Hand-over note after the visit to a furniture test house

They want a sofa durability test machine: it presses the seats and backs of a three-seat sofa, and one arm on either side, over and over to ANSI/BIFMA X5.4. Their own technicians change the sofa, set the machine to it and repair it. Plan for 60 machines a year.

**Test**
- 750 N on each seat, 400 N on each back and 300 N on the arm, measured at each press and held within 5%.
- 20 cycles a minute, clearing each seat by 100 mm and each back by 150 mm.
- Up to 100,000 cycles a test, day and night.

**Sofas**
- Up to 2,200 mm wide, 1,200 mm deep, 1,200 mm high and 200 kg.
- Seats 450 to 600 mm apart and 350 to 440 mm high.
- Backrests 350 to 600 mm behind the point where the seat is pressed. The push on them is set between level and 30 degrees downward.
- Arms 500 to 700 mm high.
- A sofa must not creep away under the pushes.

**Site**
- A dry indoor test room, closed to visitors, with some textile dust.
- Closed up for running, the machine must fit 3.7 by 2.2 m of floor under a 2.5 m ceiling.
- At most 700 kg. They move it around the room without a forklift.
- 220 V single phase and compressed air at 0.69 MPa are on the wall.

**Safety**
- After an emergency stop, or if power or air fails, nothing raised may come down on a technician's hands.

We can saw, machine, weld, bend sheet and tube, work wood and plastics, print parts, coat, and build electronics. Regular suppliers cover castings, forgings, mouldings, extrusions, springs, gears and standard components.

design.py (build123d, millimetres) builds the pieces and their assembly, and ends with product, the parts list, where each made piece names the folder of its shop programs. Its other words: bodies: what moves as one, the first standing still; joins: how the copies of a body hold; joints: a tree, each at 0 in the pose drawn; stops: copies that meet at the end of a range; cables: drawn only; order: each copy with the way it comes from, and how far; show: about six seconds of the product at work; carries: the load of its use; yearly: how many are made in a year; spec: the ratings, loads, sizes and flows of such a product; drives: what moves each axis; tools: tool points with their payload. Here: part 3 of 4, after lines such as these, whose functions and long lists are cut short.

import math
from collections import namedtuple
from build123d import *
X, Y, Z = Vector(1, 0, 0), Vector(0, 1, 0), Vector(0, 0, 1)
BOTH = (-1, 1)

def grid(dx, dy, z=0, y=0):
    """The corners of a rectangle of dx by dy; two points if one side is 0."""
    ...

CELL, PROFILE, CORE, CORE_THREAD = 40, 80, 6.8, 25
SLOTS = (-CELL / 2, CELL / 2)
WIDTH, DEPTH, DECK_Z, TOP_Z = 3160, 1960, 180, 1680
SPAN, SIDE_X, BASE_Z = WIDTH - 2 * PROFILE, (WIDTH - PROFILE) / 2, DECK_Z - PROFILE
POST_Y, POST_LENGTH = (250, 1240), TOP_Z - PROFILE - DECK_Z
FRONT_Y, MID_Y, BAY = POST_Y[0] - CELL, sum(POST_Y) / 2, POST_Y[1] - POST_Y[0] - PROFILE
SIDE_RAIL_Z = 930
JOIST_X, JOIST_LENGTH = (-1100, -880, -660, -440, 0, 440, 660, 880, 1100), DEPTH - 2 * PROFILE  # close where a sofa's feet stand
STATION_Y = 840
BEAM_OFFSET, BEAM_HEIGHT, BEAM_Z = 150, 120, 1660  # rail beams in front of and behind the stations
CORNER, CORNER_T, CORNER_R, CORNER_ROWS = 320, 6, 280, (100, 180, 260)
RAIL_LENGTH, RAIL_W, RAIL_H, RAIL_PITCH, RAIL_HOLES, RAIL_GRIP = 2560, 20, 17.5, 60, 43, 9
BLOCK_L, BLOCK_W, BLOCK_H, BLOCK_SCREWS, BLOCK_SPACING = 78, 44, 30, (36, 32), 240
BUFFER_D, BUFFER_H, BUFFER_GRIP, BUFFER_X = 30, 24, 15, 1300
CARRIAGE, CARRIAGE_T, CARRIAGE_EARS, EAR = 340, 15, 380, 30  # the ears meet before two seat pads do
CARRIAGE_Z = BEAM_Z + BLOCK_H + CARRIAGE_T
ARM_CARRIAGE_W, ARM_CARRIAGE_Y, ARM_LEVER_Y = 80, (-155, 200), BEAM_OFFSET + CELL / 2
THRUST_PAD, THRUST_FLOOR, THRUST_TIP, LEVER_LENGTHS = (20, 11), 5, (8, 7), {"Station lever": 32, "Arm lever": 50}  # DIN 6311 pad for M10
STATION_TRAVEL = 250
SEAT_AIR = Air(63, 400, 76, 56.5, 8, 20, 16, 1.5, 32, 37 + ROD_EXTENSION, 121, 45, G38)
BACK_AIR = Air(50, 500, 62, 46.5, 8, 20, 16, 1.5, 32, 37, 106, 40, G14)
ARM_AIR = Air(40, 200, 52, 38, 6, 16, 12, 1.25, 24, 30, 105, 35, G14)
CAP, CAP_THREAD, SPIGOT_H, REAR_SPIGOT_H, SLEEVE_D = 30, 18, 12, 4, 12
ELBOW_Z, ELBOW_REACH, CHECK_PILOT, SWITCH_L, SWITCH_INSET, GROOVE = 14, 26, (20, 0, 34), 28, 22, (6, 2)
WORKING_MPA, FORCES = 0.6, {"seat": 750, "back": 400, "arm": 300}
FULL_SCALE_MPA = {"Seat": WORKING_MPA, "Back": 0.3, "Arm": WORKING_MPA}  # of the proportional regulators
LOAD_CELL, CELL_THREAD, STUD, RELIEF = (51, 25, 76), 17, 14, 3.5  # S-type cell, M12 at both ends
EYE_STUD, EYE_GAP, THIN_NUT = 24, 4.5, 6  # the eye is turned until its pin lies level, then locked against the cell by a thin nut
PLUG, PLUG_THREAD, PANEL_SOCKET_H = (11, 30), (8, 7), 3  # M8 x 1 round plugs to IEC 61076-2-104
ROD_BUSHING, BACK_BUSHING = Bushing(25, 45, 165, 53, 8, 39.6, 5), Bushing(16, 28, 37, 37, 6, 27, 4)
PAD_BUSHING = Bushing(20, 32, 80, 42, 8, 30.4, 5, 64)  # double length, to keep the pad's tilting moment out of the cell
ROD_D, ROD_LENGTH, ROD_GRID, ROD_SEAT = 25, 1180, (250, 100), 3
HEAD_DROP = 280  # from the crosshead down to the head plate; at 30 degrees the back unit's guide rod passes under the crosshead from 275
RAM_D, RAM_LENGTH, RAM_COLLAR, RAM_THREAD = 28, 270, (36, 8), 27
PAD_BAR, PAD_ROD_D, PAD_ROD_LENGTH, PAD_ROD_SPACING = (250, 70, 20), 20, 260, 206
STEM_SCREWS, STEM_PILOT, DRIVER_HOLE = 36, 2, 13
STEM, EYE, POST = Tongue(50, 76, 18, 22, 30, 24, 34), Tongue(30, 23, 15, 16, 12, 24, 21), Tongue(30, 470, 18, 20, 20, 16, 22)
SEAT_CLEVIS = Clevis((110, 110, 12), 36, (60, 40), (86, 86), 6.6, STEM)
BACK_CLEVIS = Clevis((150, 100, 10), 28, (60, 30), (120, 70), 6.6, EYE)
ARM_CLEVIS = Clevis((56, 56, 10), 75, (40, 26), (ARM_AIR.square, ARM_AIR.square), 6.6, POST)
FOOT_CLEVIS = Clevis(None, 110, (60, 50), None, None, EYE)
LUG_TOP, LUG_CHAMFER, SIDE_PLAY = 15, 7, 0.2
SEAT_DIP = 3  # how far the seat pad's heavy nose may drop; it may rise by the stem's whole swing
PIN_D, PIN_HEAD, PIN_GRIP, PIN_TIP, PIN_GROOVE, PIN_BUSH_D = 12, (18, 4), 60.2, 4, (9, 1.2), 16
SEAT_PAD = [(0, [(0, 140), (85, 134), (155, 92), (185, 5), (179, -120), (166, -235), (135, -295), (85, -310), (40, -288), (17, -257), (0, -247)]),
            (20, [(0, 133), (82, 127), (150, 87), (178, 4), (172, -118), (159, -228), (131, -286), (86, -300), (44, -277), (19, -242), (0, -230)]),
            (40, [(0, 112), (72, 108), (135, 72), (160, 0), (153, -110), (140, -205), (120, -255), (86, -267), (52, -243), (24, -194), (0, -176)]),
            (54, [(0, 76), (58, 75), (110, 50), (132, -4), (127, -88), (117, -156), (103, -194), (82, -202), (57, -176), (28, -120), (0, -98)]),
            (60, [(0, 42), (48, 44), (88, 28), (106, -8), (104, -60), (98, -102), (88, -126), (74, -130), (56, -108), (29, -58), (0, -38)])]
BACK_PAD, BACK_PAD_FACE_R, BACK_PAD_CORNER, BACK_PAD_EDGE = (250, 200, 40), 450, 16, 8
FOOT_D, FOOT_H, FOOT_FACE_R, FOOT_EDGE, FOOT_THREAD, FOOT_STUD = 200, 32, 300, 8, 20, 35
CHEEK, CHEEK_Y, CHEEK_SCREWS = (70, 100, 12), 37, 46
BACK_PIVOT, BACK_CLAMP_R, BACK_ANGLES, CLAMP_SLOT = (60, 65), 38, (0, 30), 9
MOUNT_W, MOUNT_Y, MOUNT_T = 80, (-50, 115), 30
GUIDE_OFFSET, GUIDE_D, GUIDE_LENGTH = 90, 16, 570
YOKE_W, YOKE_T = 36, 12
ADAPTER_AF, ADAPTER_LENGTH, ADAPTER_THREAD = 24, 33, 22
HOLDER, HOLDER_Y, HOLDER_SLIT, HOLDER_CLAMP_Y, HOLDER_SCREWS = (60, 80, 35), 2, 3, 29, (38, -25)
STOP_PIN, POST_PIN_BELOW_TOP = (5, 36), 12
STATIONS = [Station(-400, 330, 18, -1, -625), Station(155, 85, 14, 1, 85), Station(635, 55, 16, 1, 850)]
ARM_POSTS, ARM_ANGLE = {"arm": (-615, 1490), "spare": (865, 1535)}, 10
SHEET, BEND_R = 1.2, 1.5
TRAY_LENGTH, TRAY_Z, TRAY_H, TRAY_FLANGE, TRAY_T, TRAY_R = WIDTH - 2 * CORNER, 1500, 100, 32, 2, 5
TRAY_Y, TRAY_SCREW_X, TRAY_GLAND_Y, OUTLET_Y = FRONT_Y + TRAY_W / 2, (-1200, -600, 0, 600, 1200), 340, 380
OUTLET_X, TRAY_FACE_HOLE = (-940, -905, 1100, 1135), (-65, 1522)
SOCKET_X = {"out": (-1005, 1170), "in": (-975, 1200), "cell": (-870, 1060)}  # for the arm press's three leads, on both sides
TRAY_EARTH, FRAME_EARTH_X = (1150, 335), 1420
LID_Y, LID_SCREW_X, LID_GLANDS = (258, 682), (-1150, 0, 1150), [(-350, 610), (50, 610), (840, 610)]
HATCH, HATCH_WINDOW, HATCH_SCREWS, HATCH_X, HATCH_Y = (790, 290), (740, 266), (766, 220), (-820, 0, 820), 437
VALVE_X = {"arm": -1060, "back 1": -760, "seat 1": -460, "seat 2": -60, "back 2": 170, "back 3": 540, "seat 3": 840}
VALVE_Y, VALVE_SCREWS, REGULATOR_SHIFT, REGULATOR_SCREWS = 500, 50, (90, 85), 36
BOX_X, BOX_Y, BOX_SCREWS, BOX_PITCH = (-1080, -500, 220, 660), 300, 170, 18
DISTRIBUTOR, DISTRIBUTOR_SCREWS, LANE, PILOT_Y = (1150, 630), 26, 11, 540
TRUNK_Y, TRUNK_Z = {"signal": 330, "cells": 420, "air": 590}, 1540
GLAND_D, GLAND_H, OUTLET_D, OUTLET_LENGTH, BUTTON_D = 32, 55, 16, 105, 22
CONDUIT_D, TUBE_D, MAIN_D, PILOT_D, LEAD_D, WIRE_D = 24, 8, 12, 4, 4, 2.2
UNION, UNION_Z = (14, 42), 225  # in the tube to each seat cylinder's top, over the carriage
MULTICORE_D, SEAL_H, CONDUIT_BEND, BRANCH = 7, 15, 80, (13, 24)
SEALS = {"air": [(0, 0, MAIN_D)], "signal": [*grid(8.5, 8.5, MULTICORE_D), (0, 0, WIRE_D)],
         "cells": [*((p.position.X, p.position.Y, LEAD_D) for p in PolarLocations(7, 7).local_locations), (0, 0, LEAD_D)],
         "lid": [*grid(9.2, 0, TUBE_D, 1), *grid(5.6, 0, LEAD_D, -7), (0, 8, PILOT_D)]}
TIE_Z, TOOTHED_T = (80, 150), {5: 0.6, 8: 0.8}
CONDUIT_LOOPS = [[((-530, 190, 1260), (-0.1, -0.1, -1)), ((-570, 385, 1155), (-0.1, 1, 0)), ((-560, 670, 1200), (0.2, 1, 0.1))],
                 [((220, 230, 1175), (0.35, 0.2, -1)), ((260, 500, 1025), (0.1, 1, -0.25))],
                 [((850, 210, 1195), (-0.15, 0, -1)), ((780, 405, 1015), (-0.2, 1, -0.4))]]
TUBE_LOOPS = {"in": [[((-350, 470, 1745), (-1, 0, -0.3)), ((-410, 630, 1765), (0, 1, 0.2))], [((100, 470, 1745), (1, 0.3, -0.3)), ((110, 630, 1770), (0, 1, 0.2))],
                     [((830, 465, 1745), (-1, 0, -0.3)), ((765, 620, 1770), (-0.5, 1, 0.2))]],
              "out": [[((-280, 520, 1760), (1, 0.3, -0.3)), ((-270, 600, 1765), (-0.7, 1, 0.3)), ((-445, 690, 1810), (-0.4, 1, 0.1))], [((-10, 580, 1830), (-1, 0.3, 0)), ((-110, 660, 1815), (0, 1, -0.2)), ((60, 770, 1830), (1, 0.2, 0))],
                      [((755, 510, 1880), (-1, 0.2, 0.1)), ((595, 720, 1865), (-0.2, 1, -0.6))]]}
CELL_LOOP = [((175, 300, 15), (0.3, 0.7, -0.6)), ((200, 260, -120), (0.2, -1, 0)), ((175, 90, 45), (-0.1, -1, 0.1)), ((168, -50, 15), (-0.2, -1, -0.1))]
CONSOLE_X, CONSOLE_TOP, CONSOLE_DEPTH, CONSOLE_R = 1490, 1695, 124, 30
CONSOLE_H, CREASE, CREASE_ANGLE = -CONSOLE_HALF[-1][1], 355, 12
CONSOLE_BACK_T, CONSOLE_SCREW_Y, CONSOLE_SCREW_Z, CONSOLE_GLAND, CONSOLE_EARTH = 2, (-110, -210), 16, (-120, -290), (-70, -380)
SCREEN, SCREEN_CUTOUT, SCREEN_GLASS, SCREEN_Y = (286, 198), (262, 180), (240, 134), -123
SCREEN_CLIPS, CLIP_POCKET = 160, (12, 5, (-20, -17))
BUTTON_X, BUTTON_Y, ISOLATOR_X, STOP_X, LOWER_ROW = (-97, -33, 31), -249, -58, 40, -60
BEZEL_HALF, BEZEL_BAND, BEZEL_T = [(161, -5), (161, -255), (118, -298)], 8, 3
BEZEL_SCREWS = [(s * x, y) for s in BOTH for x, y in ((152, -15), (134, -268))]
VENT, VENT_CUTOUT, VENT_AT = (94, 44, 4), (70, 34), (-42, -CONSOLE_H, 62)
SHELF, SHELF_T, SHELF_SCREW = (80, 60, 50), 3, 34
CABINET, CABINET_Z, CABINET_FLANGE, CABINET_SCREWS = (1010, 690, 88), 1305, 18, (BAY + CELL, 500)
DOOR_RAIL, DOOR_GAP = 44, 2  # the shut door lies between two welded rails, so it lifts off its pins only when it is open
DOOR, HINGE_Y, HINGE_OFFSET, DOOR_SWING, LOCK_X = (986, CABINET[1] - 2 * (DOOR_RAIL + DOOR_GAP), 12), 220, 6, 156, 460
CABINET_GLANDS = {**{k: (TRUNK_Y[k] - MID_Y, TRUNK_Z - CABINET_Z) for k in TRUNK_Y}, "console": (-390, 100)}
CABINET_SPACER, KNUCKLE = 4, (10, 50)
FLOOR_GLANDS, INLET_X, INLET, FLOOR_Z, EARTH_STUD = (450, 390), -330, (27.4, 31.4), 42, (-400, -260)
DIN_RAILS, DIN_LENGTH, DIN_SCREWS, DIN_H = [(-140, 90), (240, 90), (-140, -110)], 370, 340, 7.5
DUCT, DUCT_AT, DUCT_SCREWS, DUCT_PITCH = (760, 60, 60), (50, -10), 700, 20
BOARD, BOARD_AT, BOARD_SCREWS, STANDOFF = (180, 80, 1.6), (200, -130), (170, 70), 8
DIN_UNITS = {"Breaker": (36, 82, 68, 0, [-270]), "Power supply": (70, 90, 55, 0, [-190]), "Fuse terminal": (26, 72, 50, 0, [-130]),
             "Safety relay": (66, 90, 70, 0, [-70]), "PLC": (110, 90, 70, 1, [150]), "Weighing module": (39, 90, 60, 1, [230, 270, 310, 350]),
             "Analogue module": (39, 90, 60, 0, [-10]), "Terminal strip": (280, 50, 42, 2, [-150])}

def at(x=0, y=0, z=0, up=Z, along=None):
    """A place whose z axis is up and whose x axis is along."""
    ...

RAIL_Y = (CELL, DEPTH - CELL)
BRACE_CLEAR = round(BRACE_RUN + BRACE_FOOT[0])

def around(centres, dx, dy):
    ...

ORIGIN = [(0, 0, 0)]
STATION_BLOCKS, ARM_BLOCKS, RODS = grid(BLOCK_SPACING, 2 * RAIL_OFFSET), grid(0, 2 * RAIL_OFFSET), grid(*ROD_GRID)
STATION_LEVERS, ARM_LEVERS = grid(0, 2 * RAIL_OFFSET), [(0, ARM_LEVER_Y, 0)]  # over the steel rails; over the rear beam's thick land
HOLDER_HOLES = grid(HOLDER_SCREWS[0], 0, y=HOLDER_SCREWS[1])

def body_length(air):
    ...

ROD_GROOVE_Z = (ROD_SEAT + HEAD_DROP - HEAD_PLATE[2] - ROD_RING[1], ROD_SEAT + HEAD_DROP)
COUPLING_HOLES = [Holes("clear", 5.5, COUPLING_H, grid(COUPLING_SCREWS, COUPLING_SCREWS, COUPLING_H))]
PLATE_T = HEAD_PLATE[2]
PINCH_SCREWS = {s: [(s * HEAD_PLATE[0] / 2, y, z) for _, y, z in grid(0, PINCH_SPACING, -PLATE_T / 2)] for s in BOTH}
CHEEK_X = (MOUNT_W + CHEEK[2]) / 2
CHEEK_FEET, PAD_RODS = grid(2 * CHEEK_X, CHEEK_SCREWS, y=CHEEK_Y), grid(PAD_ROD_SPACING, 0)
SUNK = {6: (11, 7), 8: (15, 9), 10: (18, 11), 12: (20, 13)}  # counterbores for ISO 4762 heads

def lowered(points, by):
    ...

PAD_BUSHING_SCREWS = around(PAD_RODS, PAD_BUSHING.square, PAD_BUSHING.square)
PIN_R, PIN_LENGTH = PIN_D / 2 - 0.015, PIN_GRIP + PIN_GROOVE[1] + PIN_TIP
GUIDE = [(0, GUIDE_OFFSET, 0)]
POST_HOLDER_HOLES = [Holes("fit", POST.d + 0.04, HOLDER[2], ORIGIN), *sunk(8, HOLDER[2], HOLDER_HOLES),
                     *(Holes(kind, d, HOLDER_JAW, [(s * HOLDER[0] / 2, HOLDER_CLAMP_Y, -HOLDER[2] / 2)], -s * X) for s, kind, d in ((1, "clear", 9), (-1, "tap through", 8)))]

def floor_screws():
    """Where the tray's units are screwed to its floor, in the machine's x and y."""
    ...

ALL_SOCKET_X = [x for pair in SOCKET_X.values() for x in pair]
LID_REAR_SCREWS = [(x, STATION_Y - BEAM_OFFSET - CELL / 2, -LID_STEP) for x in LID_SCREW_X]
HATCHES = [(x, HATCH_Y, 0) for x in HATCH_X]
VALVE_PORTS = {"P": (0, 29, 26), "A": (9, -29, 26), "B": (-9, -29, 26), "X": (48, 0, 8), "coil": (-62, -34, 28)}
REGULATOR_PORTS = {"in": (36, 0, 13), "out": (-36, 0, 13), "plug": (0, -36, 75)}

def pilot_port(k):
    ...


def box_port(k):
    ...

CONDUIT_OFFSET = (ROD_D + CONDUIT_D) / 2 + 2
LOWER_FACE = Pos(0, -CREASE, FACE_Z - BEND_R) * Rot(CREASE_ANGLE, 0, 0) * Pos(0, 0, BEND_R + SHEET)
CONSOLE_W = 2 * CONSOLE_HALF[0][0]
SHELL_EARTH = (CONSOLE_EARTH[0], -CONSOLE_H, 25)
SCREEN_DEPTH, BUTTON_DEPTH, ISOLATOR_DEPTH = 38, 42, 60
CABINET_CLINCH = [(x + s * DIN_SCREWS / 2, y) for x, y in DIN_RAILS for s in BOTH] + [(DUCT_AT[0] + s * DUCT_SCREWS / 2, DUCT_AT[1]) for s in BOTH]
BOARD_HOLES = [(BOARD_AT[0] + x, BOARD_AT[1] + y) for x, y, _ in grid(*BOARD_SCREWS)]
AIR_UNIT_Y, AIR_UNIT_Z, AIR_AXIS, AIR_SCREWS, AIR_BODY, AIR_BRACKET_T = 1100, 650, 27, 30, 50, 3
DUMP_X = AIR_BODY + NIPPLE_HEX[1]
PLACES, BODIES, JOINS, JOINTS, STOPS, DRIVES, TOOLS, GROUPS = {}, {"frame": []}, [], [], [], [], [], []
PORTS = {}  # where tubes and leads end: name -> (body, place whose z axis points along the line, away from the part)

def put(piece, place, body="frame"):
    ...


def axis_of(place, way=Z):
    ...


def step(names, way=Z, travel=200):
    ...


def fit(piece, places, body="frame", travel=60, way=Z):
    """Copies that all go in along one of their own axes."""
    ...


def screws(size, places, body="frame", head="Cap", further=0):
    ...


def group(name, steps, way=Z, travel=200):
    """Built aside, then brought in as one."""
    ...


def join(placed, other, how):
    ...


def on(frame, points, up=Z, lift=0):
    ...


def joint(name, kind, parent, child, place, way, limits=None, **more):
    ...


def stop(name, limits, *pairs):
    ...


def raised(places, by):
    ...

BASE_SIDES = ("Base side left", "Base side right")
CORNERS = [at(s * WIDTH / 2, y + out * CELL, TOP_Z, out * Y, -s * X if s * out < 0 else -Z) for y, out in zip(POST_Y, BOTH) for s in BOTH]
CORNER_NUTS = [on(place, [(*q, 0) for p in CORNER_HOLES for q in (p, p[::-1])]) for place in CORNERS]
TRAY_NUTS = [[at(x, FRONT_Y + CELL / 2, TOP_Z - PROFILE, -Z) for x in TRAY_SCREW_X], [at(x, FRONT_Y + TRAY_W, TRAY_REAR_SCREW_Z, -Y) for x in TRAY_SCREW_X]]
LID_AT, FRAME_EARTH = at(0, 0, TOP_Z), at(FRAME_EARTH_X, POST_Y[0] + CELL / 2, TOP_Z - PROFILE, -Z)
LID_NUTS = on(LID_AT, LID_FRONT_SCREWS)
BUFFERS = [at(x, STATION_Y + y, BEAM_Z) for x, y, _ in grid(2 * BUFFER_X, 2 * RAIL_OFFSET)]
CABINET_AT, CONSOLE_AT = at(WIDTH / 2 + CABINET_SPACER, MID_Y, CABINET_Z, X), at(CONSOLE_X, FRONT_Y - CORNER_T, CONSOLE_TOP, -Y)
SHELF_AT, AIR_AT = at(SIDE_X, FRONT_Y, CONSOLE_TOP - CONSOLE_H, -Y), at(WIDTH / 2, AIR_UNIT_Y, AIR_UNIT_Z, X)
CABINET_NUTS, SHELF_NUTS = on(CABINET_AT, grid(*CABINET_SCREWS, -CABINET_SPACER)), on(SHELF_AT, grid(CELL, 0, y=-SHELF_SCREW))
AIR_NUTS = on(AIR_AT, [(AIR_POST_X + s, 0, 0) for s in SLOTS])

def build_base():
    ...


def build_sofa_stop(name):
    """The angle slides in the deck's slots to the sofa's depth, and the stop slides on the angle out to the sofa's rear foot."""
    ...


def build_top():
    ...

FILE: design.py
def build_trim():
    """Strips in the slots that show, and caps on the open ends."""
    rear, beyond = POST_Y[1] + CELL, DEPTH - POST_Y[1] - CELL
    under_corner, under_cabinet = TOP_Z - CORNER - DECK_Z, CABINET_Z - CABINET[1] // 2 - DECK_Z
    pairs = [((-WIDTH / 2, POST_Y[0] + CELL, TOP_Z - CELL), -X, Y, BAY), ((-SIDE_X, FRONT_Y, DECK_Z), -Y, Z, under_corner),
             ((SIDE_X, FRONT_Y, DECK_Z), -Y, Z, CONSOLE_TOP - CONSOLE_H - SHELF[2] - DECK_Z), ((WIDTH / 2, POST_Y[0], DECK_Z), X, Z, under_cabinet),
             ((WIDTH / 2, POST_Y[1], DECK_Z), X, Z, AIR_UNIT_Z - CELL - DECK_Z)]
    for s, y, post in zip(BOTH, RAIL_Y, POST_Y):
        x = s * SIDE_X
        pairs += [((-SPAN / 2, y, DECK_Z), Z, X, SPAN), ((-SPAN / 2, y + s * CELL, DECK_Z - CELL), s * Y, X, SPAN), ((s * WIDTH / 2, 0, DECK_Z - CELL), s * X, Y, DEPTH),
                  ((x, rear, DECK_Z), Y, Z, under_corner), ((x, 0, DECK_Z), Z, Y, FRONT_Y - 2), ((x, DEPTH, DECK_Z), Z, -Y, beyond - 2),
                  ((x, POST_Y[0] + CELL, DECK_Z), Z, Y, BRACE_CLEAR - 1),
                  ((x, POST_Y[1] - CELL, DECK_Z), Z, -Y, BRACE_CLEAR - 1), ((x, POST_Y[0] + CELL, SIDE_RAIL_Z + CELL / 2), Z, Y, BAY),
                  ((-WIDTH / 2, post, DECK_Z), -X, Z, POST_LENGTH), ((-TRAY_LENGTH / 2, post + s * CELL, TOP_Z - CELL), s * Y, X, TRAY_LENGTH)]
    runs = [([at(*start, up, along) * Pos(0, s, 0) for s in SLOTS], length) for start, up, along, length in pairs] + [([at(0, PROFILE, DECK_Z, Z, Y)], JOIST_LENGTH)]
    profiles = [(f"{piece}-{k + 1}", place) for piece in ("Base rail", *BASE_SIDES, "Joist", "Post", "Side rail", "Top beam", "Top side") for k, place in enumerate(PLACES[piece])]

    def holder(place, along):
        parallel = [(name, p) for name, p in profiles if abs(axis_of(p).dot(along)) > 0.9]
        return min(parallel, key=lambda item: (place.position - item[1].position).cross(along).length)[0]

    caps = [at(s * SIDE_X, y, DECK_Z - CELL, out * Y) for s in BOTH for y, out in zip((0, DEPTH), BOTH)] + [at(s * WIDTH / 2, y, TOP_Z - CELL, s * X) for s in BOTH for y in POST_Y]
    return [*(join(fit(f"Slot strip {length}", places, travel=15), holder(places[0], axis_of(places[0], X)), "snap") for places, length in runs),
            *(join(fit("End cap", [place]), holder(place, axis_of(place)), "press") for place in caps)]


# ---- What the presses share

def carriage(piece, x, body, blocks, levers):
    top = at(x, STATION_Y, CARRIAGE_Z)
    lever, track, z, turn = ("Station lever", "Linear rail-2", BEAM_Z + RAIL_H, 0) if piece == "Carriage" else ("Arm lever", "Rail beam-2", BEAM_Z, 90)
    soles = [sole * Rot(0, 0, turn) for sole in on(top, levers, lift=z - CARRIAGE_Z)]
    pads, lock = fit("Thrust pad", soles, body), fit(lever, raised(soles, THRUST_FLOOR), body)
    slid = [{"put": [put("Rail block", p, body)], "path": [[RAIL_LENGTH / 2 + BLOCK_L - p.position.X, 0, 0], [0, 0, 60]]} for p in on(top, blocks, lift=BEAM_Z - CARRIAGE_Z)]
    plate = fit(piece, [top], body)
    SLIDES[body] = (x, plate["put"][0], slid[-1]["put"][0], [pads["put"][-1], track])
    return [*slid, pads, plate, screws("M5x20", on(top, around(blocks, *BLOCK_SCREWS)), body), lock]


SLIDES = {}


def cylinder(kind, air, name, place, out, body, moving, speed):
    """A cylinder with its flow controls and end switches, out by so much. Gives its steps and the place of the rod's shoulder."""
    shoulder, length = place * Pos(0, 0, -air.stand_out - out), body_length(air)
    parts = [put(f"{kind} barrel", place * Pos(0, 0, CAP), body), put(f"{kind} rod cap", place, body),
             put(f"{kind} rear cap", place * Pos(0, 0, length - CAP), body), put(f"{kind} piston", shoulder, moving)]
    elbows = [place * at(0, -air.side / 2, z, -Y, way) for z, way in ((CAP / 2, Z), (length - CAP / 2, -Z))]
    switches = [place * at(GROOVE[1] - air.side / 2, 0, z, -X, Z) for z in (CAP + SWITCH_INSET, length - CAP - SWITCH_INSET)]
    for end, elbow, switch, lead in zip(("out", "in"), elbows, switches, {"Seat": (-1, -1), "Back": (1, -1), "Arm": (1, 1)}[kind]):
        PORTS[f"{name} port {end}"] = (body, elbow * at(ELBOW_REACH - 4, 0, ELBOW_Z, X))
        PORTS[f"{name} switch {end}"] = (body, switch * at(lead * SWITCH_L / 2, 0, 4.5, lead * X))
    limits = [-out, air.stroke - out]
    joint(f"{name} press", "slide", body, moving, shoulder, axis_of(place, -Z), limits)
    stop(f"{name} press", limits, (parts[3], parts[2]), (parts[3], parts[1]))
    push = round(math.pi * air.bore ** 2 / 4 * FULL_SCALE_MPA[kind])
    DRIVES.append({"joint": f"{name} press", "by": [parts[0], parts[3]], "rated": push, "peak": push, "speed": speed})
    if kind == "Back":
        parts += [put("Back cap sleeve", p, body) for p in on(place, grid(air.square, air.square, length))]
    if kind == "Seat":
        PORTS[f"{name} pilot"] = (body, elbows[0] * at(*CHECK_PILOT, X))
    fittings = ("Check valve", "Seat flow control") if kind == "Seat" else ("Flow control",) * 2
    return [{"put": parts}, *(fit(piece, [elbow], body) for piece, elbow in zip(fittings, elbows)), join(fit("End switch", switches, body), parts[0], "clamp")], shoulder


def lead_plug(name, place, body):
    PORTS[name] = (body, place * Pos(0, 0, PLUG[1]))
    return fit("Lead plug", [place], body, 12)


def load_cell(name, place, body, way=-Z):
    return [fit("Load cell", [place], body, way=way), lead_plug(f"{name} cell", place * at(LOAD_CELL[0] / 2, 0, -LOAD_CELL[2] / 2, X), body)]


def bushed(piece, pin, body, *more):
    """A stem or an eye with its bronze bush."""
    name = put(piece, pin, body)
    bush = join(fit("Pin bush", [pin * at(-EYE.width / 2, 0, 0, X)], body), name, "press")
    return name, group("bushed " + piece.lower(), [{"put": [name]}, bush, *more], axis_of(pin, -Z), 60)


def pad_hinge(name, tongue, size, clevis, pin, angle, body, steps, dip=None):
    """Hangs a pad, built in steps, on its pin. It stands at this angle from square. dip: where its nose stops, if before the full swing."""
    limits = [-size.swing - angle, (dip or size.swing) - angle]
    joint(f"{name} tilt", "hinge", body, name, pin, axis_of(pin, X), limits, holds_by="load")
    stop(f"{name} tilt", limits, (tongue, clevis))
    head = pin * at(SEAT_CLEVIS.lugs[0] / 2, 0, 0, X)
    return [*group("pad", steps, axis_of(pin * Rot(angle, 0, 0), -Z), 60), fit("Pad pin", [head], name, PIN_LENGTH + 5),
            fit("Pin clip", [head * Pos(0, 0, -PIN_GRIP - 1.15) * Rot(0, 0, 180)], name, 20, -X)]


def wooden_pad(kind, size, place, body, thickness, newtons):
    top = place * Pos(0, 0, -size.drop)
    pad, bracket = put(f"{kind} pad", top, body), fit(f"{kind} bracket", [place], body)
    TOOLS.append({"on": pad, "at": (top * Pos(0, 0, -thickness)).position, "payload_kg": round(newtons / 9.81)})
    return bracket["put"][0], [{"put": [pad]}, bracket, fit("Pad screw", on(top, grid(*size.screws, size.base[2])), body)]


def cell_and_eye(name, adapter, start, body):
    """Adapter, cell and eye on a piston rod's thread, from start down. Gives the steps, the eye and the place of its pin."""
    cell = start * Pos(0, 0, -ADAPTER_LENGTH)
    lock = cell * Pos(0, 0, -LOAD_CELL[2] - THIN_NUT)
    pin = lock * Pos(0, 0, -EYE_GAP - EYE.length)
    steps = [fit(adapter, [start * Rot(180, 0, 0)], body), *load_cell(name, cell, body)]
    eye, fitted = bushed("Cell eye", pin, body, fit("Thin nut M12", [lock], body))
    return steps + fitted, eye, pin


# ---- A station

def head_place(station):
    return at(station.x, STATION_Y, CROSSHEAD_LOW + station.lift - HEAD_DROP)


def back_place(station):
    return head_place(station) * Pos(0, *BACK_PIVOT) * Rot(90 - station.back_angle, 0, 0)


ROD_NUT, UNION_AT = 8, Pos(0, -SEAT_AIR.side / 2 - ELBOW_Z - 4, UNION_Z)
CROSSHEAD_LOW = CARRIAGE_Z - SEAT_AIR.stand_out - SEAT_AIR.stroke - ROD_NUT - RAM_LENGTH


def build_back_unit(n, station):
    name, head, body, ram, pad = f"back {n}", f"head {n}", f"back unit {n}", f"back ram {n}", f"back pad {n}"
    pivot = back_place(station)
    face = pivot * Pos(0, 0, MOUNT_T / 2)
    mount = put("Cylinder mount", face, body)
    cheeks = [put("Cheek", head_place(station) * at(s * CHEEK_X + CHEEK[2] / 2, CHEEK_Y, 0, X), head) for s in BOTH]
    limits = [a - station.back_angle for a in BACK_ANGLES]
    joint(f"{name} angle", "hinge", head, body, pivot, -X, limits, holds_by=[cheeks[1], mount], after={f"seat {n} press": station.lift - SEAT_AIR.stroke})
    fitted, shoulder = cylinder("Back", BACK_AIR, name, face, 0, body, ram, 300)
    steps = [{"put": [mount]}, fit("Back bushing", on(face, GUIDE), body),
             screws("M4x16", on(face, around(GUIDE, BACK_BUSHING.square, BACK_BUSHING.square), lift=BACK_BUSHING.flange_t), body),
             *group("back cylinder", fitted, axis_of(face), 120),
             screws("M8x35", on(face, grid(BACK_AIR.square, BACK_AIR.square, SUNK[8][1] - MOUNT_T), -Z), body)]
    yoke = [{"put": [put("Yoke", shoulder, ram)]}, fit("Back guide rod", on(shoulder, GUIDE, lift=-ROD_SEAT), ram), screws("M8x25", on(shoulder, lowered(GUIDE, YOKE_T), -Z), ram)]
    stack, eye, pin = cell_and_eye(name, "Back adapter", shoulder * Pos(0, 0, -YOKE_T), ram)
    steps += [*group("yoke", yoke, axis_of(face, -Z), GUIDE_LENGTH), *stack]
    for s, cheek in zip(BOTH, cheeks):
        side = pivot * at(s * MOUNT_W / 2, 0, 0, s * X)
        washer = side * Pos(-BACK_CLAMP_R, 0, CHEEK[2])
        steps += [step(cheek, s * X, 40), fit("Pivot screw", [side], body), fit("Washer M8", [washer], body), screws("M8x25", raised([washer], 1.6), body)]
    stop(f"{name} angle", limits, (steps[-1]["put"][0], cheeks[1]))
    bracket, built = wooden_pad("Back", BACK_CLEVIS, pin * Rot(-EYE.swing, 0, 0), pad, BACK_PAD[2], FORCES["back"])
    return steps, pad_hinge(pad, eye, EYE, bracket, pin, -EYE.swing, ram, built)


def build_station(n, station):
    name, slide, head, pad = f"seat {n}", f"station {n}", f"head {n}", f"seat pad {n}"
    top, plate_at = at(station.x, STATION_Y, CARRIAGE_Z), head_place(station)
    cross_at = plate_at * Pos(0, 0, HEAD_DROP)
    fitted, shoulder = cylinder("Seat", SEAT_AIR, name, top, SEAT_AIR.stroke - station.lift, slide, head, 300)
    steps = [fit("Rod bushing", on(top, RODS), slide, ROD_BUSHING.length + 15), screws("M5x20", on(top, around(RODS, ROD_BUSHING.square, ROD_BUSHING.square), lift=ROD_BUSHING.flange_t), slide),
             *group("seat cylinder", fitted, Z, 560), screws("M8x30", on(top, grid(SEAT_AIR.square, SEAT_AIR.square, -CARRIAGE_T), -Z), slide, further=BEAM_HEIGHT + BLOCK_H),
             fit("Rod nut M16", raised([shoulder], -ROD_NUT), head, way=-Z)]
    crosshead = put("Crosshead", cross_at, head)
    ram = [{"put": [crosshead]}, fit("Ram", [cross_at], head), fit("Coupling cap", [cross_at], head, RAM_LENGTH + 10), screws("M5x25", on(cross_at, COUPLING_HOLES[0].mouths), head)]
    rods = fit("Guide rod", on(plate_at, RODS, lift=-ROD_SEAT), head, ROD_LENGTH)
    grips = [screws("M8x45", on(cross_at, PINCH_SCREWS[s], s * X), head) for s in BOTH]
    lower, upper = (fit("Rod ring", on(plate_at, RODS, lift=z - ROD_SEAT), head, z + 10, -Z) for z in ROD_GROOVE_Z)
    JOINS.extend([clip, rod, "snap"] for row in (lower, upper) for clip, rod in zip(row["put"], rods["put"]))
    JOINS.extend([crosshead, rod, "clamp"] for rod in rods["put"])
    steps += [rods, upper, *group("crosshead", ram, -Z, HEAD_DROP + 20), lower, *grips]

    cell_at = plate_at * Pos(0, 0, -PLATE_T)
    bar_at = cell_at * Pos(0, 0, -LOAD_CELL[2])
    pin = bar_at * Pos(0, 0, STEM_PILOT - PAD_BAR[2] - STEM.length)
    stem, stem_steps = bushed("Pad stem", pin, head)
    hanger = [{"put": [put("Pad bar", bar_at, head)]}, *load_cell(name, cell_at, head, Z), screws("M12x20", on(bar_at, lowered(ORIGIN, PAD_BAR[2] - SUNK[12][1] - STEM_PILOT), -Z), head),
              *stem_steps, screws("M6x25", on(bar_at, grid(0, STEM_SCREWS, -SUNK[6][1])), head),
              fit("Pad rod", on(bar_at, PAD_RODS, lift=-ROD_SEAT), head), screws("M8x25", on(bar_at, lowered(PAD_RODS, PAD_BAR[2] - SUNK[8][1]), -Z), head)]
    plate = put("Head plate", plate_at, head)
    back_unit, back_pad = build_back_unit(n, station)
    bench = [{"put": [plate]}, fit("Pad rod bush", on(plate_at, PAD_RODS), head), screws("M5x20", on(plate_at, PAD_BUSHING_SCREWS, lift=PAD_BUSHING.flange_t), head),
             *group("pad hanger", hanger, -Z, PAD_ROD_LENGTH), screws("M12x20", on(plate_at, ORIGIN, lift=-SUNK[12][1]), head),
             *group("back unit", back_unit, Z, 260), screws("M6x25", on(plate_at, lowered(CHEEK_FEET, PLATE_T - SUNK[6][1]), -Z), head)]
    steps += [*group("head", bench, -Z, 190), screws("M10x25", on(plate_at, lowered(RODS, PLATE_T - SUNK[10][1]), -Z), head), *back_pad]
    bracket, built = wooden_pad("Seat", SEAT_CLEVIS, pin * Rot(SEAT_DIP, 0, 0), pad, SEAT_PAD[-1][0], FORCES["seat"])
    steps += pad_hinge(pad, stem, STEM, bracket, pin, SEAT_DIP, head, built, SEAT_DIP)
    k = station.conduit_side + 1
    ties = [put("Cable tie", plate_at * Pos(RODS[k]) * Pos(0, 0, z), head) for z in TIE_Z]
    return [*steps, join({"put": ties, "in_place": "tied"}, rods["put"][k], "tie"), fit("Tube union", [top * UNION_AT], slide, way=-Y)]

# ---- The arm press, and the spare post that takes it on the other side

def build_arm_post(name):
    x, z = ARM_POSTS[name]
    slide, post = f"{name} carriage", f"{name} post"
    holder_at, pivot = at(x, STATION_Y, CARRIAGE_Z + HOLDER[2]), at(x, STATION_Y, z, Z, -Y)
    holder, shaft = put("Post holder", holder_at, slide), put("Arm post", pivot, post)
    pin_z = POST.length - POST_PIN_BELOW_TOP
    pin = join(fit("Stop pin", on(pivot, [(0, 0, pin_z)], X, -STOP_PIN[1] / 2), post), shaft, "press")
    body, angle = ("arm unit", ARM_ANGLE) if name == "arm" else (post, 0)
    fork_at = pivot * Rot(-angle, 0, 0)
    fork = put("Arm fork", fork_at, body)
    a, corner = math.radians(angle), ARM_CLEVIS.lugs[1] / 2 - LUG_CHAMFER
    limits = [holder_at.position.Z + STOP_PIN[0] / 2 - z - pin_z, round(CARRIAGE_Z - CARRIAGE_T - z - LUG_TOP * math.cos(a) - corner * math.sin(a), 1)]
    joint(f"{name} height", "slide", slide, post, pivot, Z, limits, holds_by=[holder, shaft])
    stop(f"{name} height", limits, (pin["put"][0], holder), (fork, SLIDES[slide][1]))
    steps = [step(holder), screws("M8x40", on(holder_at, HOLDER_HOLES, lift=-SUNK[8][1]), slide), step(shaft, Z, 320), pin,
             screws("M8x50", on(holder_at, POST_HOLDER_HOLES[-2].mouths, X), slide)]
    bolt = screws("M10x40", [fork_at * at(ARM_CLEVIS.lugs[0] / 2, 0, 0, X)], body)
    if name != "arm":
        return [*steps, step(fork, -Z, 60), bolt]
    limits = [-POST.swing - angle, POST.swing - angle]
    joint("arm angle", "hinge", post, body, pivot, Y, limits, holds_by=[fork, shaft], after={"arm carriage position": -450})
    stop("arm angle", limits, (fork, shaft))
    fitted, shoulder = cylinder("Arm", ARM_AIR, "arm", ARM_AT, 0, body, "arm ram", 200)
    stack, eye, pin_at = cell_and_eye("arm", "Arm adapter", shoulder * Pos(0, 0, -THIN_NUT) * Rot(0, 0, -90), "arm ram")
    unit = [*fitted, step(fork, axis_of(fork_at), 40), screws("M6x25", on(fork_at, grid(*ARM_CLEVIS.screws, ARM_CLEVIS.base[2] - ARM_CLEVIS.drop)), body),
            fit("Rod nut M12", raised([shoulder], -THIN_NUT), "arm ram", way=-Z), *stack]
    level = pin_at * Rot(angle, 0, 0)
    sole = level * Pos(0, 0, -FOOT_CLEVIS.drop)
    foot_block, foot = put("Foot block", level, "arm foot"), put("Arm foot", sole, "arm foot")
    TOOLS.append({"on": foot, "at": (sole * Pos(0, 0, -FOOT_H)).position, "payload_kg": round(FORCES["arm"] / 9.81)})
    built = [{"put": [foot_block]}, fit("Foot stud", [sole], "arm foot", way=-Z), step(foot, -Z, 40)]
    return [*steps, *group("arm press", unit, axis_of(fork_at, -Z), 60), bolt, *pad_hinge("arm foot", eye, EYE, foot_block, pin_at, angle, "arm ram", built)]


ARM_AT = at(ARM_POSTS["arm"][0], STATION_Y, ARM_POSTS["arm"][1]) * Rot(0, ARM_ANGLE, 0) * Pos(0, 0, -ARM_CLEVIS.drop - body_length(ARM_AIR))


def build_slides():
    """Five carriages share the rails. Each runs until it meets its neighbour, moved aside as far as needed, or a buffer."""
    steps = carriage("Arm carriage", ARM_POSTS["arm"][0], "arm carriage", ARM_BLOCKS, ARM_LEVERS)
    for n, station in enumerate(STATIONS, 1):
        steps += carriage("Carriage", station.x, f"station {n}", STATION_BLOCKS, STATION_LEVERS)
    steps += carriage("Arm carriage", ARM_POSTS["spare"][0], "spare carriage", ARM_BLOCKS, ARM_LEVERS)
    buffers = fit("Rail buffer", BUFFERS)
    bodies, beside = list(SLIDES), (CARRIAGE + ARM_CARRIAGE_W) / 2
    closest = [beside, CARRIAGE_EARS, CARRIAGE_EARS, beside]
    for k, (body, (x, plate, slider, brake)) in enumerate(SLIDES.items()):
        limits, pairs, aside = [], [], {}
        for s, buffer in zip(BOTH, buffers["put"][1::2]):
            if not 0 <= k + s < len(bodies):
                limits.append(s * (BUFFER_X - (BUFFER_D + BLOCK_L) / 2) - x)
                pairs.append((slider, buffer))
                continue
            room = s * (SLIDES[bodies[k + s]][0] - x) - closest[min(k, k + s)]
            limits.append(s * max(room, STATION_TRAVEL if "station" in body else 0))
            pairs.append((plate, SLIDES[bodies[k + s]][1]))
            j, reach = k + s, x + limits[-1]
            while 0 <= j < len(bodies) and s * ((reach := reach + s * closest[min(j, j - s)]) - SLIDES[bodies[j]][0]) > 0:
                aside[f"{bodies[j]} position"] = reach - SLIDES[bodies[j]][0]
                j += s
        joint(f"{body} position", "slide", "frame", body, at(x, STATION_Y, CARRIAGE_Z), X, limits, holds_by=brake, **({"after": aside} if aside else {}))
        stop(f"{body} position", limits, *pairs)
    return [*steps, buffers, screws("M8x25", raised(BUFFERS, BUFFER_GRIP))]


# ---- Tray, cabinet, console and air unit

def through_wall(piece, lock_nut, places, wall=SHEET, body="frame"):
    return [fit(piece, places, body), fit(lock_nut, [p * at(0, 0, -wall, -Z) for p in places], body, BUTTON_DEPTH + 5)]


def sealed_glands(places, kinds, wall=SHEET):
    """Glands with the inserts that grip what passes; each gland's cap nut squeezes its insert"""
    steps = through_wall("Gland M32", "Gland nut M32", places, wall)
    return steps + [join(fit(f"Gland seal {kind}", raised([place], GLAND_H - SEAL_H), travel=30), gland, "press") for kind, place, gland in zip(kinds, places, steps[0]["put"])]


TRAY_FLOOR, TRAY_STUD_AT = Pos(0, 0, TRAY_Z + TRAY_T), at(*TRAY_EARTH, TRAY_Z)
BRANCHES = {which: TRAY_FLOOR * Pos(VALVE_X["arm"], VALVE_Y) * at(*VALVE_PORTS[which], -Y, Z) for which in "AB"}
CONDUIT_GLANDS = []


def earth_stud(place, sheet, t, body="frame"):
    return [join(fit("Earth stud", [place], body, way=-Z), sheet, "press"), fit("Toothed washer", raised([place], t), body), fit("Nut M5", raised([place], t + TOOTHED_T[5]), body)]


def build_tray():
    tray, lid, hatch_screws = put("Valve tray", at(0, TRAY_Y, TRAY_Z)), put("Tray lid", LID_AT), around(HATCHES, *HATCH_SCREWS)
    regulators = [put("Back regulator" if "back" in name else "Pressure regulator", TRAY_FLOOR * Pos(*REGULATOR_SHIFT) * Pos(x, VALVE_Y)) for name, x in VALVE_X.items()]
    steps = [{"put": [tray]}, *earth_stud(TRAY_STUD_AT, tray, TRAY_T),
             *through_wall("Gland M32", "Gland nut M32", [at(s.gland_x, TRAY_GLAND_Y, TRAY_Z, -Z) for s in STATIONS], TRAY_T),
             *sealed_glands([at(TRAY_LENGTH / 2, y, TRUNK_Z, X, Z) for y in TRUNK_Y.values()], TRUNK_Y, TRAY_T),
             *through_wall("Air outlet", "Gland nut M16", [at(x, OUTLET_Y, TRAY_Z, -Z, -X) for x in OUTLET_X], TRAY_T),
             *through_wall("Panel socket", "Gland nut M16", [at(x, OUTLET_Y, TRAY_Z, -Z) for x in ALL_SOCKET_X], TRAY_T),
             fit("Solenoid valve", on(TRAY_FLOOR, [(x, VALVE_Y, 0) for x in VALVE_X.values()]), travel=110),
             join(fit("Air branch", list(BRANCHES.values()), travel=15), "Solenoid valve-1", "press"),  # held by the push-in fittings' collets
             step(regulators, Z, 110),
             fit("Junction box", on(TRAY_FLOOR, [(x, BOX_Y, 0) for x in BOX_X]), travel=110), fit("Air distributor", on(TRAY_FLOOR, [(*DISTRIBUTOR, 0)]), travel=110),
             screws("M4x8", [at(*p, TRAY_Z, -Z) for p in floor_screws()], head="Button")]
    cover = [{"put": [lid]}, join(fit("Clinch nut M4", on(LID_AT, hatch_screws, -Z)), lid, "press"),
             *sealed_glands([at(*p, TOP_Z + SHEET) for p in LID_GLANDS], ["lid"] * len(LID_GLANDS))]
    return [*group("tray", steps, -Z, 120), *(screws("M8x10", raised(row, TRAY_T), head="Button", further=further) for row, further in zip(TRAY_NUTS, (TRAY_H, 0))),
            *group("lid", cover, Z, 40), screws("M8x10", raised(LID_NUTS, SHEET), head="Button"), screws("M4x8", on(LID_AT, LID_REAR_SCREWS, lift=SHEET), head="Button"),
            fit("Tray hatch", on(LID_AT, HATCHES, lift=SHEET)), screws("M4x8", on(LID_AT, hatch_screws, lift=2 * SHEET), head="Button"),
            *(lead_plug(f"arm plug {lead}", at(xs[0], OUTLET_Y, TRAY_Z - PANEL_SOCKET_H, -Z), "frame") for lead, xs in SOCKET_X.items()),
            fit("Socket cap", [at(xs[1], OUTLET_Y, TRAY_Z - PANEL_SOCKET_H, -Z) for xs in SOCKET_X.values()], travel=12)]


def din_place(name, k=0):
    rail, places = DIN_UNITS[name][3:]
    return CABINET_AT * Pos(places[k], DIN_RAILS[rail][1], SHEET + DIN_H)


DOOR_AT = CABINET_AT * at(0, 0, CABINET[2] + DOOR[2], -Z)
DOOR_STUD_AT = DOOR_AT * Pos(EARTH_STUD[0], -EARTH_STUD[1] - 60, 0)


def build_cabinet():
    box, inside, floor = put("Cabinet", CABINET_AT), CABINET_AT * Pos(0, 0, SHEET), -CABINET[1] / 2
    hinges = [CABINET_AT * at(-DOOR[0] / 2 - HINGE_OFFSET, s * HINGE_Y, CABINET[2] + HINGE_OFFSET, Y, -X) for s in BOTH]
    knuckles = join(fit("Hinge pin half", hinges, way=Y), box, "weld")
    to_console = through_wall("Gland M32", "Gland nut M32", [CABINET_AT * at(*CABINET_GLANDS["console"], 0, -Z)])
    CONDUIT_GLANDS.extend(to_console[0]["put"])
    air_in, coil_out = on(CABINET_AT, [(x, floor, FLOOR_Z) for x in FLOOR_GLANDS], -Y)
    rails = join(fit("Door rail", on(DOOR_AT, grid(0, CABINET[1] - DOOR_RAIL)), way=-Z), box, "weld")
    bench = [{"put": [box]}, knuckles, rails, join(fit("Clinch nut M4", on(CABINET_AT, [(*p, 0) for p in CABINET_CLINCH], -Z)), box, "press"),
             join(fit("Standoff", on(CABINET_AT, [(*p, 0) for p in BOARD_HOLES]), way=-Z), box, "press"), *earth_stud(CABINET_AT * Pos(*EARTH_STUD), box, SHEET),
             *to_console, *sealed_glands([CABINET_AT * at(*CABINET_GLANDS[k], 0, -Z, Y) for k in TRUNK_Y], TRUNK_Y),
             *sealed_glands([air_in], ["air"]), *through_wall("Gland M16", "Gland nut M16", [coil_out]),
             join(fit("Mains inlet", on(CABINET_AT, [(INLET_X, floor, FLOOR_Z)], -Y)), box, "snap"),
             fit("DIN rail", on(inside, [(*p, 0) for p in DIN_RAILS]), travel=100), fit("Wire duct", [inside * Pos(*DUCT_AT)], travel=100),
             screws("M4x6", on(inside, [(*p, 1) for p in CABINET_CLINCH[:-2]] + [(*p, 1.5) for p in CABINET_CLINCH[-2:]]), head="Button"),
             *(join(fit(name, [din_place(name, k) for k in range(len(size[4]))], travel=100), f"DIN rail-{size[3] + 1}", "snap") for name, size in DIN_UNITS.items()),
             fit("Relay board", [CABINET_AT * Pos(*BOARD_AT, STANDOFF)], travel=100), screws("M3x8", on(CABINET_AT, [(*p, STANDOFF + BOARD[2]) for p in BOARD_HOLES]))]
    door, lock = put("Cabinet door", DOOR_AT, "door"), DOOR_AT * at(LOCK_X, 0, 0, -Z, Y)  # the door is hung with its tongue down
    leaves = join(fit("Hinge eye half", hinges, "door", way=X), door, "weld")
    housing, plug = put("Lock housing", lock, "door"), put("Lock plug", lock, "lock")
    hung = [{"put": [door]}, leaves, *earth_stud(DOOR_STUD_AT, door, SHEET, "door"), step([housing, plug], X, 30),
            fit("Panel nut M22", [lock * at(0, 0, -SHEET, -Z)], "door"), fit("Lock tongue", [lock], "lock", way=-Z)]
    joint("cabinet door", "hinge", "frame", "door", hinges[0], -Z, [0, DOOR_SWING], holds_by="hand", lifts_off=True)
    stop("cabinet door", [0, DOOR_SWING], (door, box), (door, "Console wall-1"))
    joint("door lock", "hinge", "door", "lock", lock, X, [0, 90], holds_by=[housing, plug])
    built, swung = group("door", hung, Z, 40)
    return [fit("Cabinet spacer", CABINET_NUTS), *group("cabinet", bench, X, 80), screws("M8x16", raised(CABINET_NUTS, CABINET_SPACER + SHEET), head="Button"),
            built, {"put": swung["put"], "turn": {"at": hinges[0].position, "axis": -Z, "angle": 110}, "path": [[0, 0, 22], [150, 0, 0]]}]


CONDUIT_CORNER = Vector(CONSOLE_X + CONSOLE_GLAND[0], MID_Y + CABINET_GLANDS["console"][0], CONSOLE_TOP + CONSOLE_GLAND[1])
SHELL_STUD_AT = CONSOLE_AT * at(*SHELL_EARTH, Y)


def build_console():
    back, t = put("Console back", CONSOLE_AT), CONSOLE_BACK_T
    sides = [on(CONSOLE_AT, [(s * CONSOLE_W / 2, y, CONSOLE_SCREW_Z) for y in CONSOLE_SCREW_Y], s * X) for s in BOTH]
    rear = [{"put": [back]}, *(join(fit("Clinch nut M4", [p * at(0, 0, -SHEET - t, -Z) for p in row]), back, "press") for row in sides),
            *earth_stud(CONSOLE_AT * Pos(*CONSOLE_EARTH), back, t), *through_wall("Gland M32", "Gland nut M32", [CONSOLE_AT * at(*CONSOLE_GLAND, 0, -Z)], t)]
    CONDUIT_GLANDS.extend(rear[-2]["put"])
    conduit = put("Console conduit", Pos(CONDUIT_CORNER))
    JOINS.extend([conduit, gland, "press"] for gland in CONDUIT_GLANDS)  # gripped by the glands' cap nuts
    face, front, lower = put("Console face", CONSOLE_AT), CONSOLE_AT * Pos(0, 0, CONSOLE_DEPTH), CONSOLE_AT * LOWER_FACE
    buttons, isolator, screen = on(front, [(x, BUTTON_Y, 0) for x in BUTTON_X]), lower * Pos(ISOLATOR_X, LOWER_ROW), front * Pos(0, SCREEN_Y)
    bezel = [(*p, 0) for p in BEZEL_SCREWS]
    display = [put("Touchscreen", screen), put("Screen glass", screen)]
    JOINS.append([*display, "glue"])  # bonded in by the screen's maker
    clips = [join(fit("Panel clip", [screen * Rot(0, 0, turn) * Pos(s * SCREEN_CLIPS / 2, SCREEN_CUTOUT[1] / 2) for s in BOTH], travel=12, way=Y), display[0], "clamp") for turn in (0, 180)]
    shell = [{"put": [face]}, join(fit("Console wall", [CONSOLE_AT], way=-Z), face, "weld"),  # TIG welded, ground flush
             *earth_stud(SHELL_STUD_AT, "Console wall-1", SHEET), join(fit("Console vent", on(CONSOLE_AT, [VENT_AT], -Y), travel=15), "Console wall-1", "snap"),
             fit("Console bezel", [front]), screws("M3x8", on(front, bezel, lift=BEZEL_T), head="Button"), fit("Nut M3", on(front, bezel, -Z, SHEET), travel=CONSOLE_DEPTH),
             step(display, -Y, 50), *clips, *through_wall("Green button", "Panel nut M22", buttons[:2]), *through_wall("Red button", "Panel nut M22", buttons[2:]),
             *through_wall("Emergency stop", "Panel nut M22", [lower * Pos(STOP_X, LOWER_ROW)]),
             step([put("Isolator plate", isolator), put("Isolator knob", isolator)], axis_of(isolator), 20),
             fit("Panel nut M22", [isolator * at(0, 0, -SHEET, -Z)]), fit("Isolator body", [isolator], travel=CONSOLE_DEPTH, way=-Z)]
    return [fit("Corner plate", [CORNERS[1]]), *group("console back", rear, -Y, 80), screws("M8x16", raised(CORNER_NUTS[1], CORNER_T + t), head="Button"),
            {"put": [conduit], "in_place": "threaded"},
            fit("Console bracket", [SHELF_AT]), screws("M8x12", raised(SHELF_NUTS, SHELF_T), head="Button"), *group("console", shell, -Y, 80),
            *(screws("M4x8", row, head="Button") for row in sides)]


def build_air_unit():
    face = AIR_AT * Pos(0, 0, AIR_BRACKET_T)
    unit = [put("Filter head", face), put("Filter bowl", face * at(0, -27, AIR_AXIS, -Y)), put("Regulator lock ring", face * at(0, 27, AIR_AXIS, Y))]
    piped = [{"put": unit}, fit("Air nipple", [face * at(AIR_BODY / 2, 0, AIR_AXIS, X)]), fit("Dump valve", [face], way=X)]
    steps = [{"put": [put("Air bracket", AIR_AT)]}, *group("filter and dump valve", piped, X, 40),
             screws("M4x10", on(AIR_AT, around([(0, 0, 0), (DUMP_X, 0, 0)], 0, AIR_SCREWS), -Z), head="Button")]
    return [*group("air unit", steps, X, 40), screws("M8x12", raised(AIR_NUTS, AIR_BRACKET_T), head="Button")]


ORDER = [*build_base(), *build_sofa_stop("left"), *build_sofa_stop("right"), *build_top(), *build_trim(), *build_tray(),
         *build_slides(), *build_arm_post("arm"), *build_arm_post("spare"),
         *(s for n, station in enumerate(STATIONS, 1) for s in build_station(n, station)), *build_cabinet(), *build_console(), *build_air_unit()]
STRIP_LENGTHS = {name: int(name.split()[-1]) for name in PLACES if name.startswith("Slot strip")}


# ======== Tubes and cables. What runs inside tray
# Air, 0.69 MPa: filter-regulator, locked at 0.6 > nipple > dump valve > 12 mm main > distributor > seven proportional regulators > seven 5/2 valves > 8 mm tubes > cylinders.
# Pilot air, 0.6 MPa: distributor > ten 4 mm tubes > port X of each valve, which so works from 0 MPa at P, and the check valve in each seat cylinder's lower port.
# The checks stand open while the main is live and shut when it is dumped, as it is after every run: a raised head then stays up even with its tube pulled.
# Each check's bleed button lets its head down through the throttle.
# The PLC sets each regulator by its load cell: seat 0.1 MPa (the 44 kg head gives 430 of the 750 N) and 0.35 to lift, back 0.2, arm 0.21.
# Beside each arm post are a pair of shut-off outlets from the arm valve, and three sockets for the arm press's cell and end switches.
# Mains, 220 V 1 A: fused inlet > console isolator > C6 breaker > power supply.
# Earth: inlet > cabinet stud > door, console back, console shell, 0 V, top beam and tray. The ribs of the connector plates and slot nuts
# cut through the anodising, and so bond all profiles and, by its screws, the deck.
# 24 V 4.2 A from the power supply, through the 4 A fuse to the terminal strip: PLC and modules 0.8 A, screen 0.3 A, safety relay 0.1 A, regulators 0.9 A.
# Switched 24 V, 1.2 A, from the safety relay: relay board > seven valve coils and the dump valve, 3 W each.
# The emergency stop opens both channels of the safety relay: every valve drops and vents its pressing chamber, the main is dumped and the checks hold the heads.
# The relay's signal contact tells the PLC, which clears its outputs. The second green button only resets the relay; nothing moves until start is pressed.
# Each station's two valves, two regulators and four end switches plug into its junction box, whose multicore ends on the terminal strip;
# from there the coils go to the relay board, the set points to the analogue module and the switches to PLC inputs.
# Each load cell has a plug. Eight shielded leads (six from the heads, one from each arm socket) run by a gland of their own to the four weighing modules,
# which report to the PLC by RS-485. The start and stop buttons and the screen go to the PLC.

CABLES = []
TUBE, BLACK_LEAD, GREY_LEAD, RED, NAVY, BROWN, EARTH = (f"{c} plastic" for c in ("#1f6fd6", "#17181c", "#5c5f63", "#c8281e", "#23408f", "#6b3f22", "#8fb82a"))
Way = namedtuple("Way", "body at along")


def via(place, xyz, along, body="frame"):
    return Way(body, (place * Pos(*xyz)).position, axis_of(place, Vector(along).normalized()))


def fixed(xyz, along, body="frame"):
    return via(Pos(), xyz, along, body)


def port(name):
    body, place = PORTS[name]
    return via(place, (0, 0, 0), Z, body)


def back(*points):
    """The same way, run from its other end."""
    return [p._replace(along=-p.along) for p in reversed(points)]


def line(d, finish, *points):
    CABLES.append({"d": d, "finish": finish, "through": [list(p) for p in points]})


def strand(points, u, v):
    """One line of a bundle: beside the bundle's way by u and v."""
    across, out = Z if abs(points[0].along.X) > 0.9 else X, []
    for p in points:
        across = (across - p.along * across.dot(p.along)).normalized()
        out.append(p._replace(at=p.at + across * u + p.along.cross(across) * v))
    return out


IN_CONDUIT = {"tubes": [(-4.2, 0), (4.2, 0)], "cells": [(-2.2, 6.4), (2.2, 6.4)], "switches": [(-2.2, -6.4), (2.2, -6.4)]}


def valve_port(name, which):
    return via(TRAY_FLOOR * Pos(VALVE_X[name], VALVE_Y), VALVE_PORTS[which], {"P": Y, "X": X}.get(which, -Y))


def regulator_port(name, which):
    return via(TRAY_FLOOR * Pos(VALVE_X[name], VALVE_Y) * Pos(*REGULATOR_SHIFT), REGULATOR_PORTS[which], {"in": X, "out": -X, "plug": -Y}[which])


def pilot_line(k, x, *points):
    """Pilot air from outlet k of the distributor, along the lane behind the valves as far as x, and on."""
    start = via(TRAY_FLOOR * Pos(*DISTRIBUTOR), pilot_port(k), -Y)
    lane = [fixed((along, PILOT_Y - 4.5 * (k % 2), start.at.Z), -X) for along in (start.at.X - 60, x)]
    line(PILOT_D, TUBE, start, *lane, *points)


def arch(mouth, toward_x):
    """Inside the tray, the crown of the bend from a gland toward this x."""
    side, floor = math.copysign(1, toward_x - mouth.at.X), mouth.at.Z < TRAY_Z + TRAY_H
    return fixed(mouth.at + Vector(side * 45, 5, 45), side * X) if floor else fixed(mouth.at + Vector(0, -45, -45), -Y)


def to_box(box, k, *points):
    """A lead's way across the tray into socket k of a junction box."""
    end, last = via(TRAY_FLOOR * Pos(BOX_X[box], BOX_Y), box_port(k), -Y), points[-1].at
    side = math.copysign(1, end.at.X - last.X)
    lane = [fixed((end.at.X - side * 45, OUTLET_Y + 40, TRAY_Z + 22 + 3 * k), side * X)] if abs(end.at.X - last.X) > 100 else []
    line(LEAD_D, BLACK_LEAD, *points, *lane, fixed(end.at + Y * 20, -Y), end)


def trunk(name):
    """From the tray's end, through both glands, into the cabinet."""
    return [fixed((x, TRUNK_Y[name], TRUNK_Z), X) for x in (TRAY_LENGTH / 2 - 16, CABINET_AT.position.X + 14)]


def inside(xyz, along):
    return via(CABINET_AT, xyz, along)


def local(point):
    return (CABINET_AT.inverse() * Pos(point.at)).position


def terminal(name, x, side, k=0):
    """A wire entry of a unit on the rails: x from its middle, on its upper (1) or lower (-1) side."""
    _, h, depth = DIN_UNITS[name][:3]
    return via(din_place(name, k), (x, side * h / 2, depth - 24), side * Y)


def cell_lead(k, *points):
    way = strand(trunk("cells"), *SEALS["cells"][k][:2])
    end, entry = terminal("Weighing module", BOTH[k % 2] * 10, 1, k // 2), local(way[-1])
    floor = [fixed((x, TRUNK_Y["cells"] + 4.2 * k, TRAY_Z + 5), X) for x in (points[-1].at.X + 150, TRAY_LENGTH / 2 - 130)]
    line(LEAD_D, BLACK_LEAD, *points, arch(points[-1], WIDTH), *floor * (floor[0].at.X < floor[1].at.X), *way,
         inside(entry + Vector(30, 0, 30), X), inside((local(end).X - 50, entry.Y, 44), X), *back(end))


def station_lines(n, station):
    head, unit, ram, slide, side = f"head {n}", f"back unit {n}", f"back ram {n}", f"station {n}", station.conduit_side
    plate_at, pivot, top = head_place(station), back_place(station), at(station.x, STATION_Y, CARRIAGE_Z)

    def here(xyz, along):
        return via(plate_at, xyz, along, head)

    tie = (side * ROD_GRID[0] / 2, -ROD_GRID[1] / 2 - CONDUIT_OFFSET)
    hose = [*(fixed((station.gland_x, TRAY_GLAND_Y, TRAY_Z + z), -Z) for z in (14, -GLAND_H - 5)), *(fixed(*p) for p in CONDUIT_LOOPS[n - 1]),
            here((*tie, TIE_Z[1] + 15), -Z), here((*tie, TIE_Z[0] - 15), -Z)]
    line(CONDUIT_D, BLACK_LEAD, fixed(hose[1].at + Z * 25, -Z), *hose[1:])
    under = -BACK_AIR.side / 2 - ELBOW_Z
    tails = {"in": [here((side * 85, -110, 22), (-side, -0.8, 0)), via(pivot, (0, under, 340), Z, unit)], "out": [here((side * 75, -95, 20), (-side, -0.1, 0))]}
    for which, end, lay, sensed in zip("AB", ("in", "out"), IN_CONDUIT["tubes"], IN_CONDUIT["switches"]):
        way, start = strand(hose, *lay), valve_port(f"back {n}", which)
        line(TUBE_D, TUBE, start, *back(arch(way[0], start.at.X)), *way, *tails[end], *back(port(f"back {n} port {end}")))
        way = back(*strand(hose, *sensed))
        round_barrel = [via(pivot, (-35, 0, 190), -Z, unit)] * (end == "in") + [via(pivot, (-38, -30, 140), -Y, unit), here((side * 60, -88, 22), side * X)]
        to_box(n, (end == "in") + 6 * (station.gland_x > BOX_X[n]), port(f"back {n} switch {end}"), *round_barrel, *way, arch(way[-1], BOX_X[n]))
    rise = [here((0, -110, -35), -X)] * (side < 0) + [here((side * 118, -92, 5), (0, 0.2, 1))]
    cell_lead(2 * n - 1, port(f"seat {n} cell"), here((80, -45, -56), (0.2 * side, -1, 0)), *rise, *back(*strand(hose, *IN_CONDUIT["cells"][0])))
    slack = [here(xyz, along) for xyz, along in CELL_LOOP] + [here((120, -105, -20), (-1, -0.2, -0.2))] * (side < 0)
    cell_lead(2 * n, port(f"back {n} cell"), *slack, *rise[:2 * (side < 0)], *back(*strand(hose, *IN_CONDUIT["cells"][1])))

    lid = [fixed((*LID_GLANDS[n - 1], TOP_Z + z), Z) for z in (-14, GLAND_H + 4)]
    front = -SEAT_AIR.side / 2 - ELBOW_Z
    union = [via(top * UNION_AT, (0, 0, s * (UNION[1] / 2 - 14)), Z, slide) for s in BOTH]
    from_switch = {"in": [via(top, (-46, -42, 320), (0.3, -0.3, -1), slide), via(top, (-12, front - 2, 230), -Z, slide)], "out": [via(top, (-44, -22, 16), -Y, slide)]}
    for which, end, (*lay, _), (*sensed, _) in zip("AB", ("in", "out"), SEALS["lid"][:2], SEALS["lid"][2:4]):
        loop, start = lid + [fixed(*p) for p in TUBE_LOOPS[end][n - 1]], valve_port(f"seat {n}", which)
        way = strand(loop, *lay)
        cylinder_port = back(port(f"seat {n} port {end}"))
        line(TUBE_D, TUBE, start, fixed(((start.at.X + way[0].at.X) / 2, start.at.Y - 50, TRAY_Z + 65), Z), *back(arch(way[0], 0)), *way, *(union[:1] if end == "in" else cylinder_port))
        if end == "in":
            line(TUBE_D, TUBE, union[1], *cylinder_port)
        else:
            way = strand(loop, *SEALS["lid"][4][:2])
            pilot_line(len(VALVE_X) + n - 1, way[0].at.X + 50, fixed((way[0].at.X, PILOT_Y + 15, TRAY_Z + 110), (0, 1, 0.7)), *way, *back(port(f"seat {n} pilot")))
        way = back(*strand(loop, *sensed))
        to_box(n, 2 + (end == "in"), port(f"seat {n} switch {end}"), *from_switch[end], *way, arch(way[-1], 0))
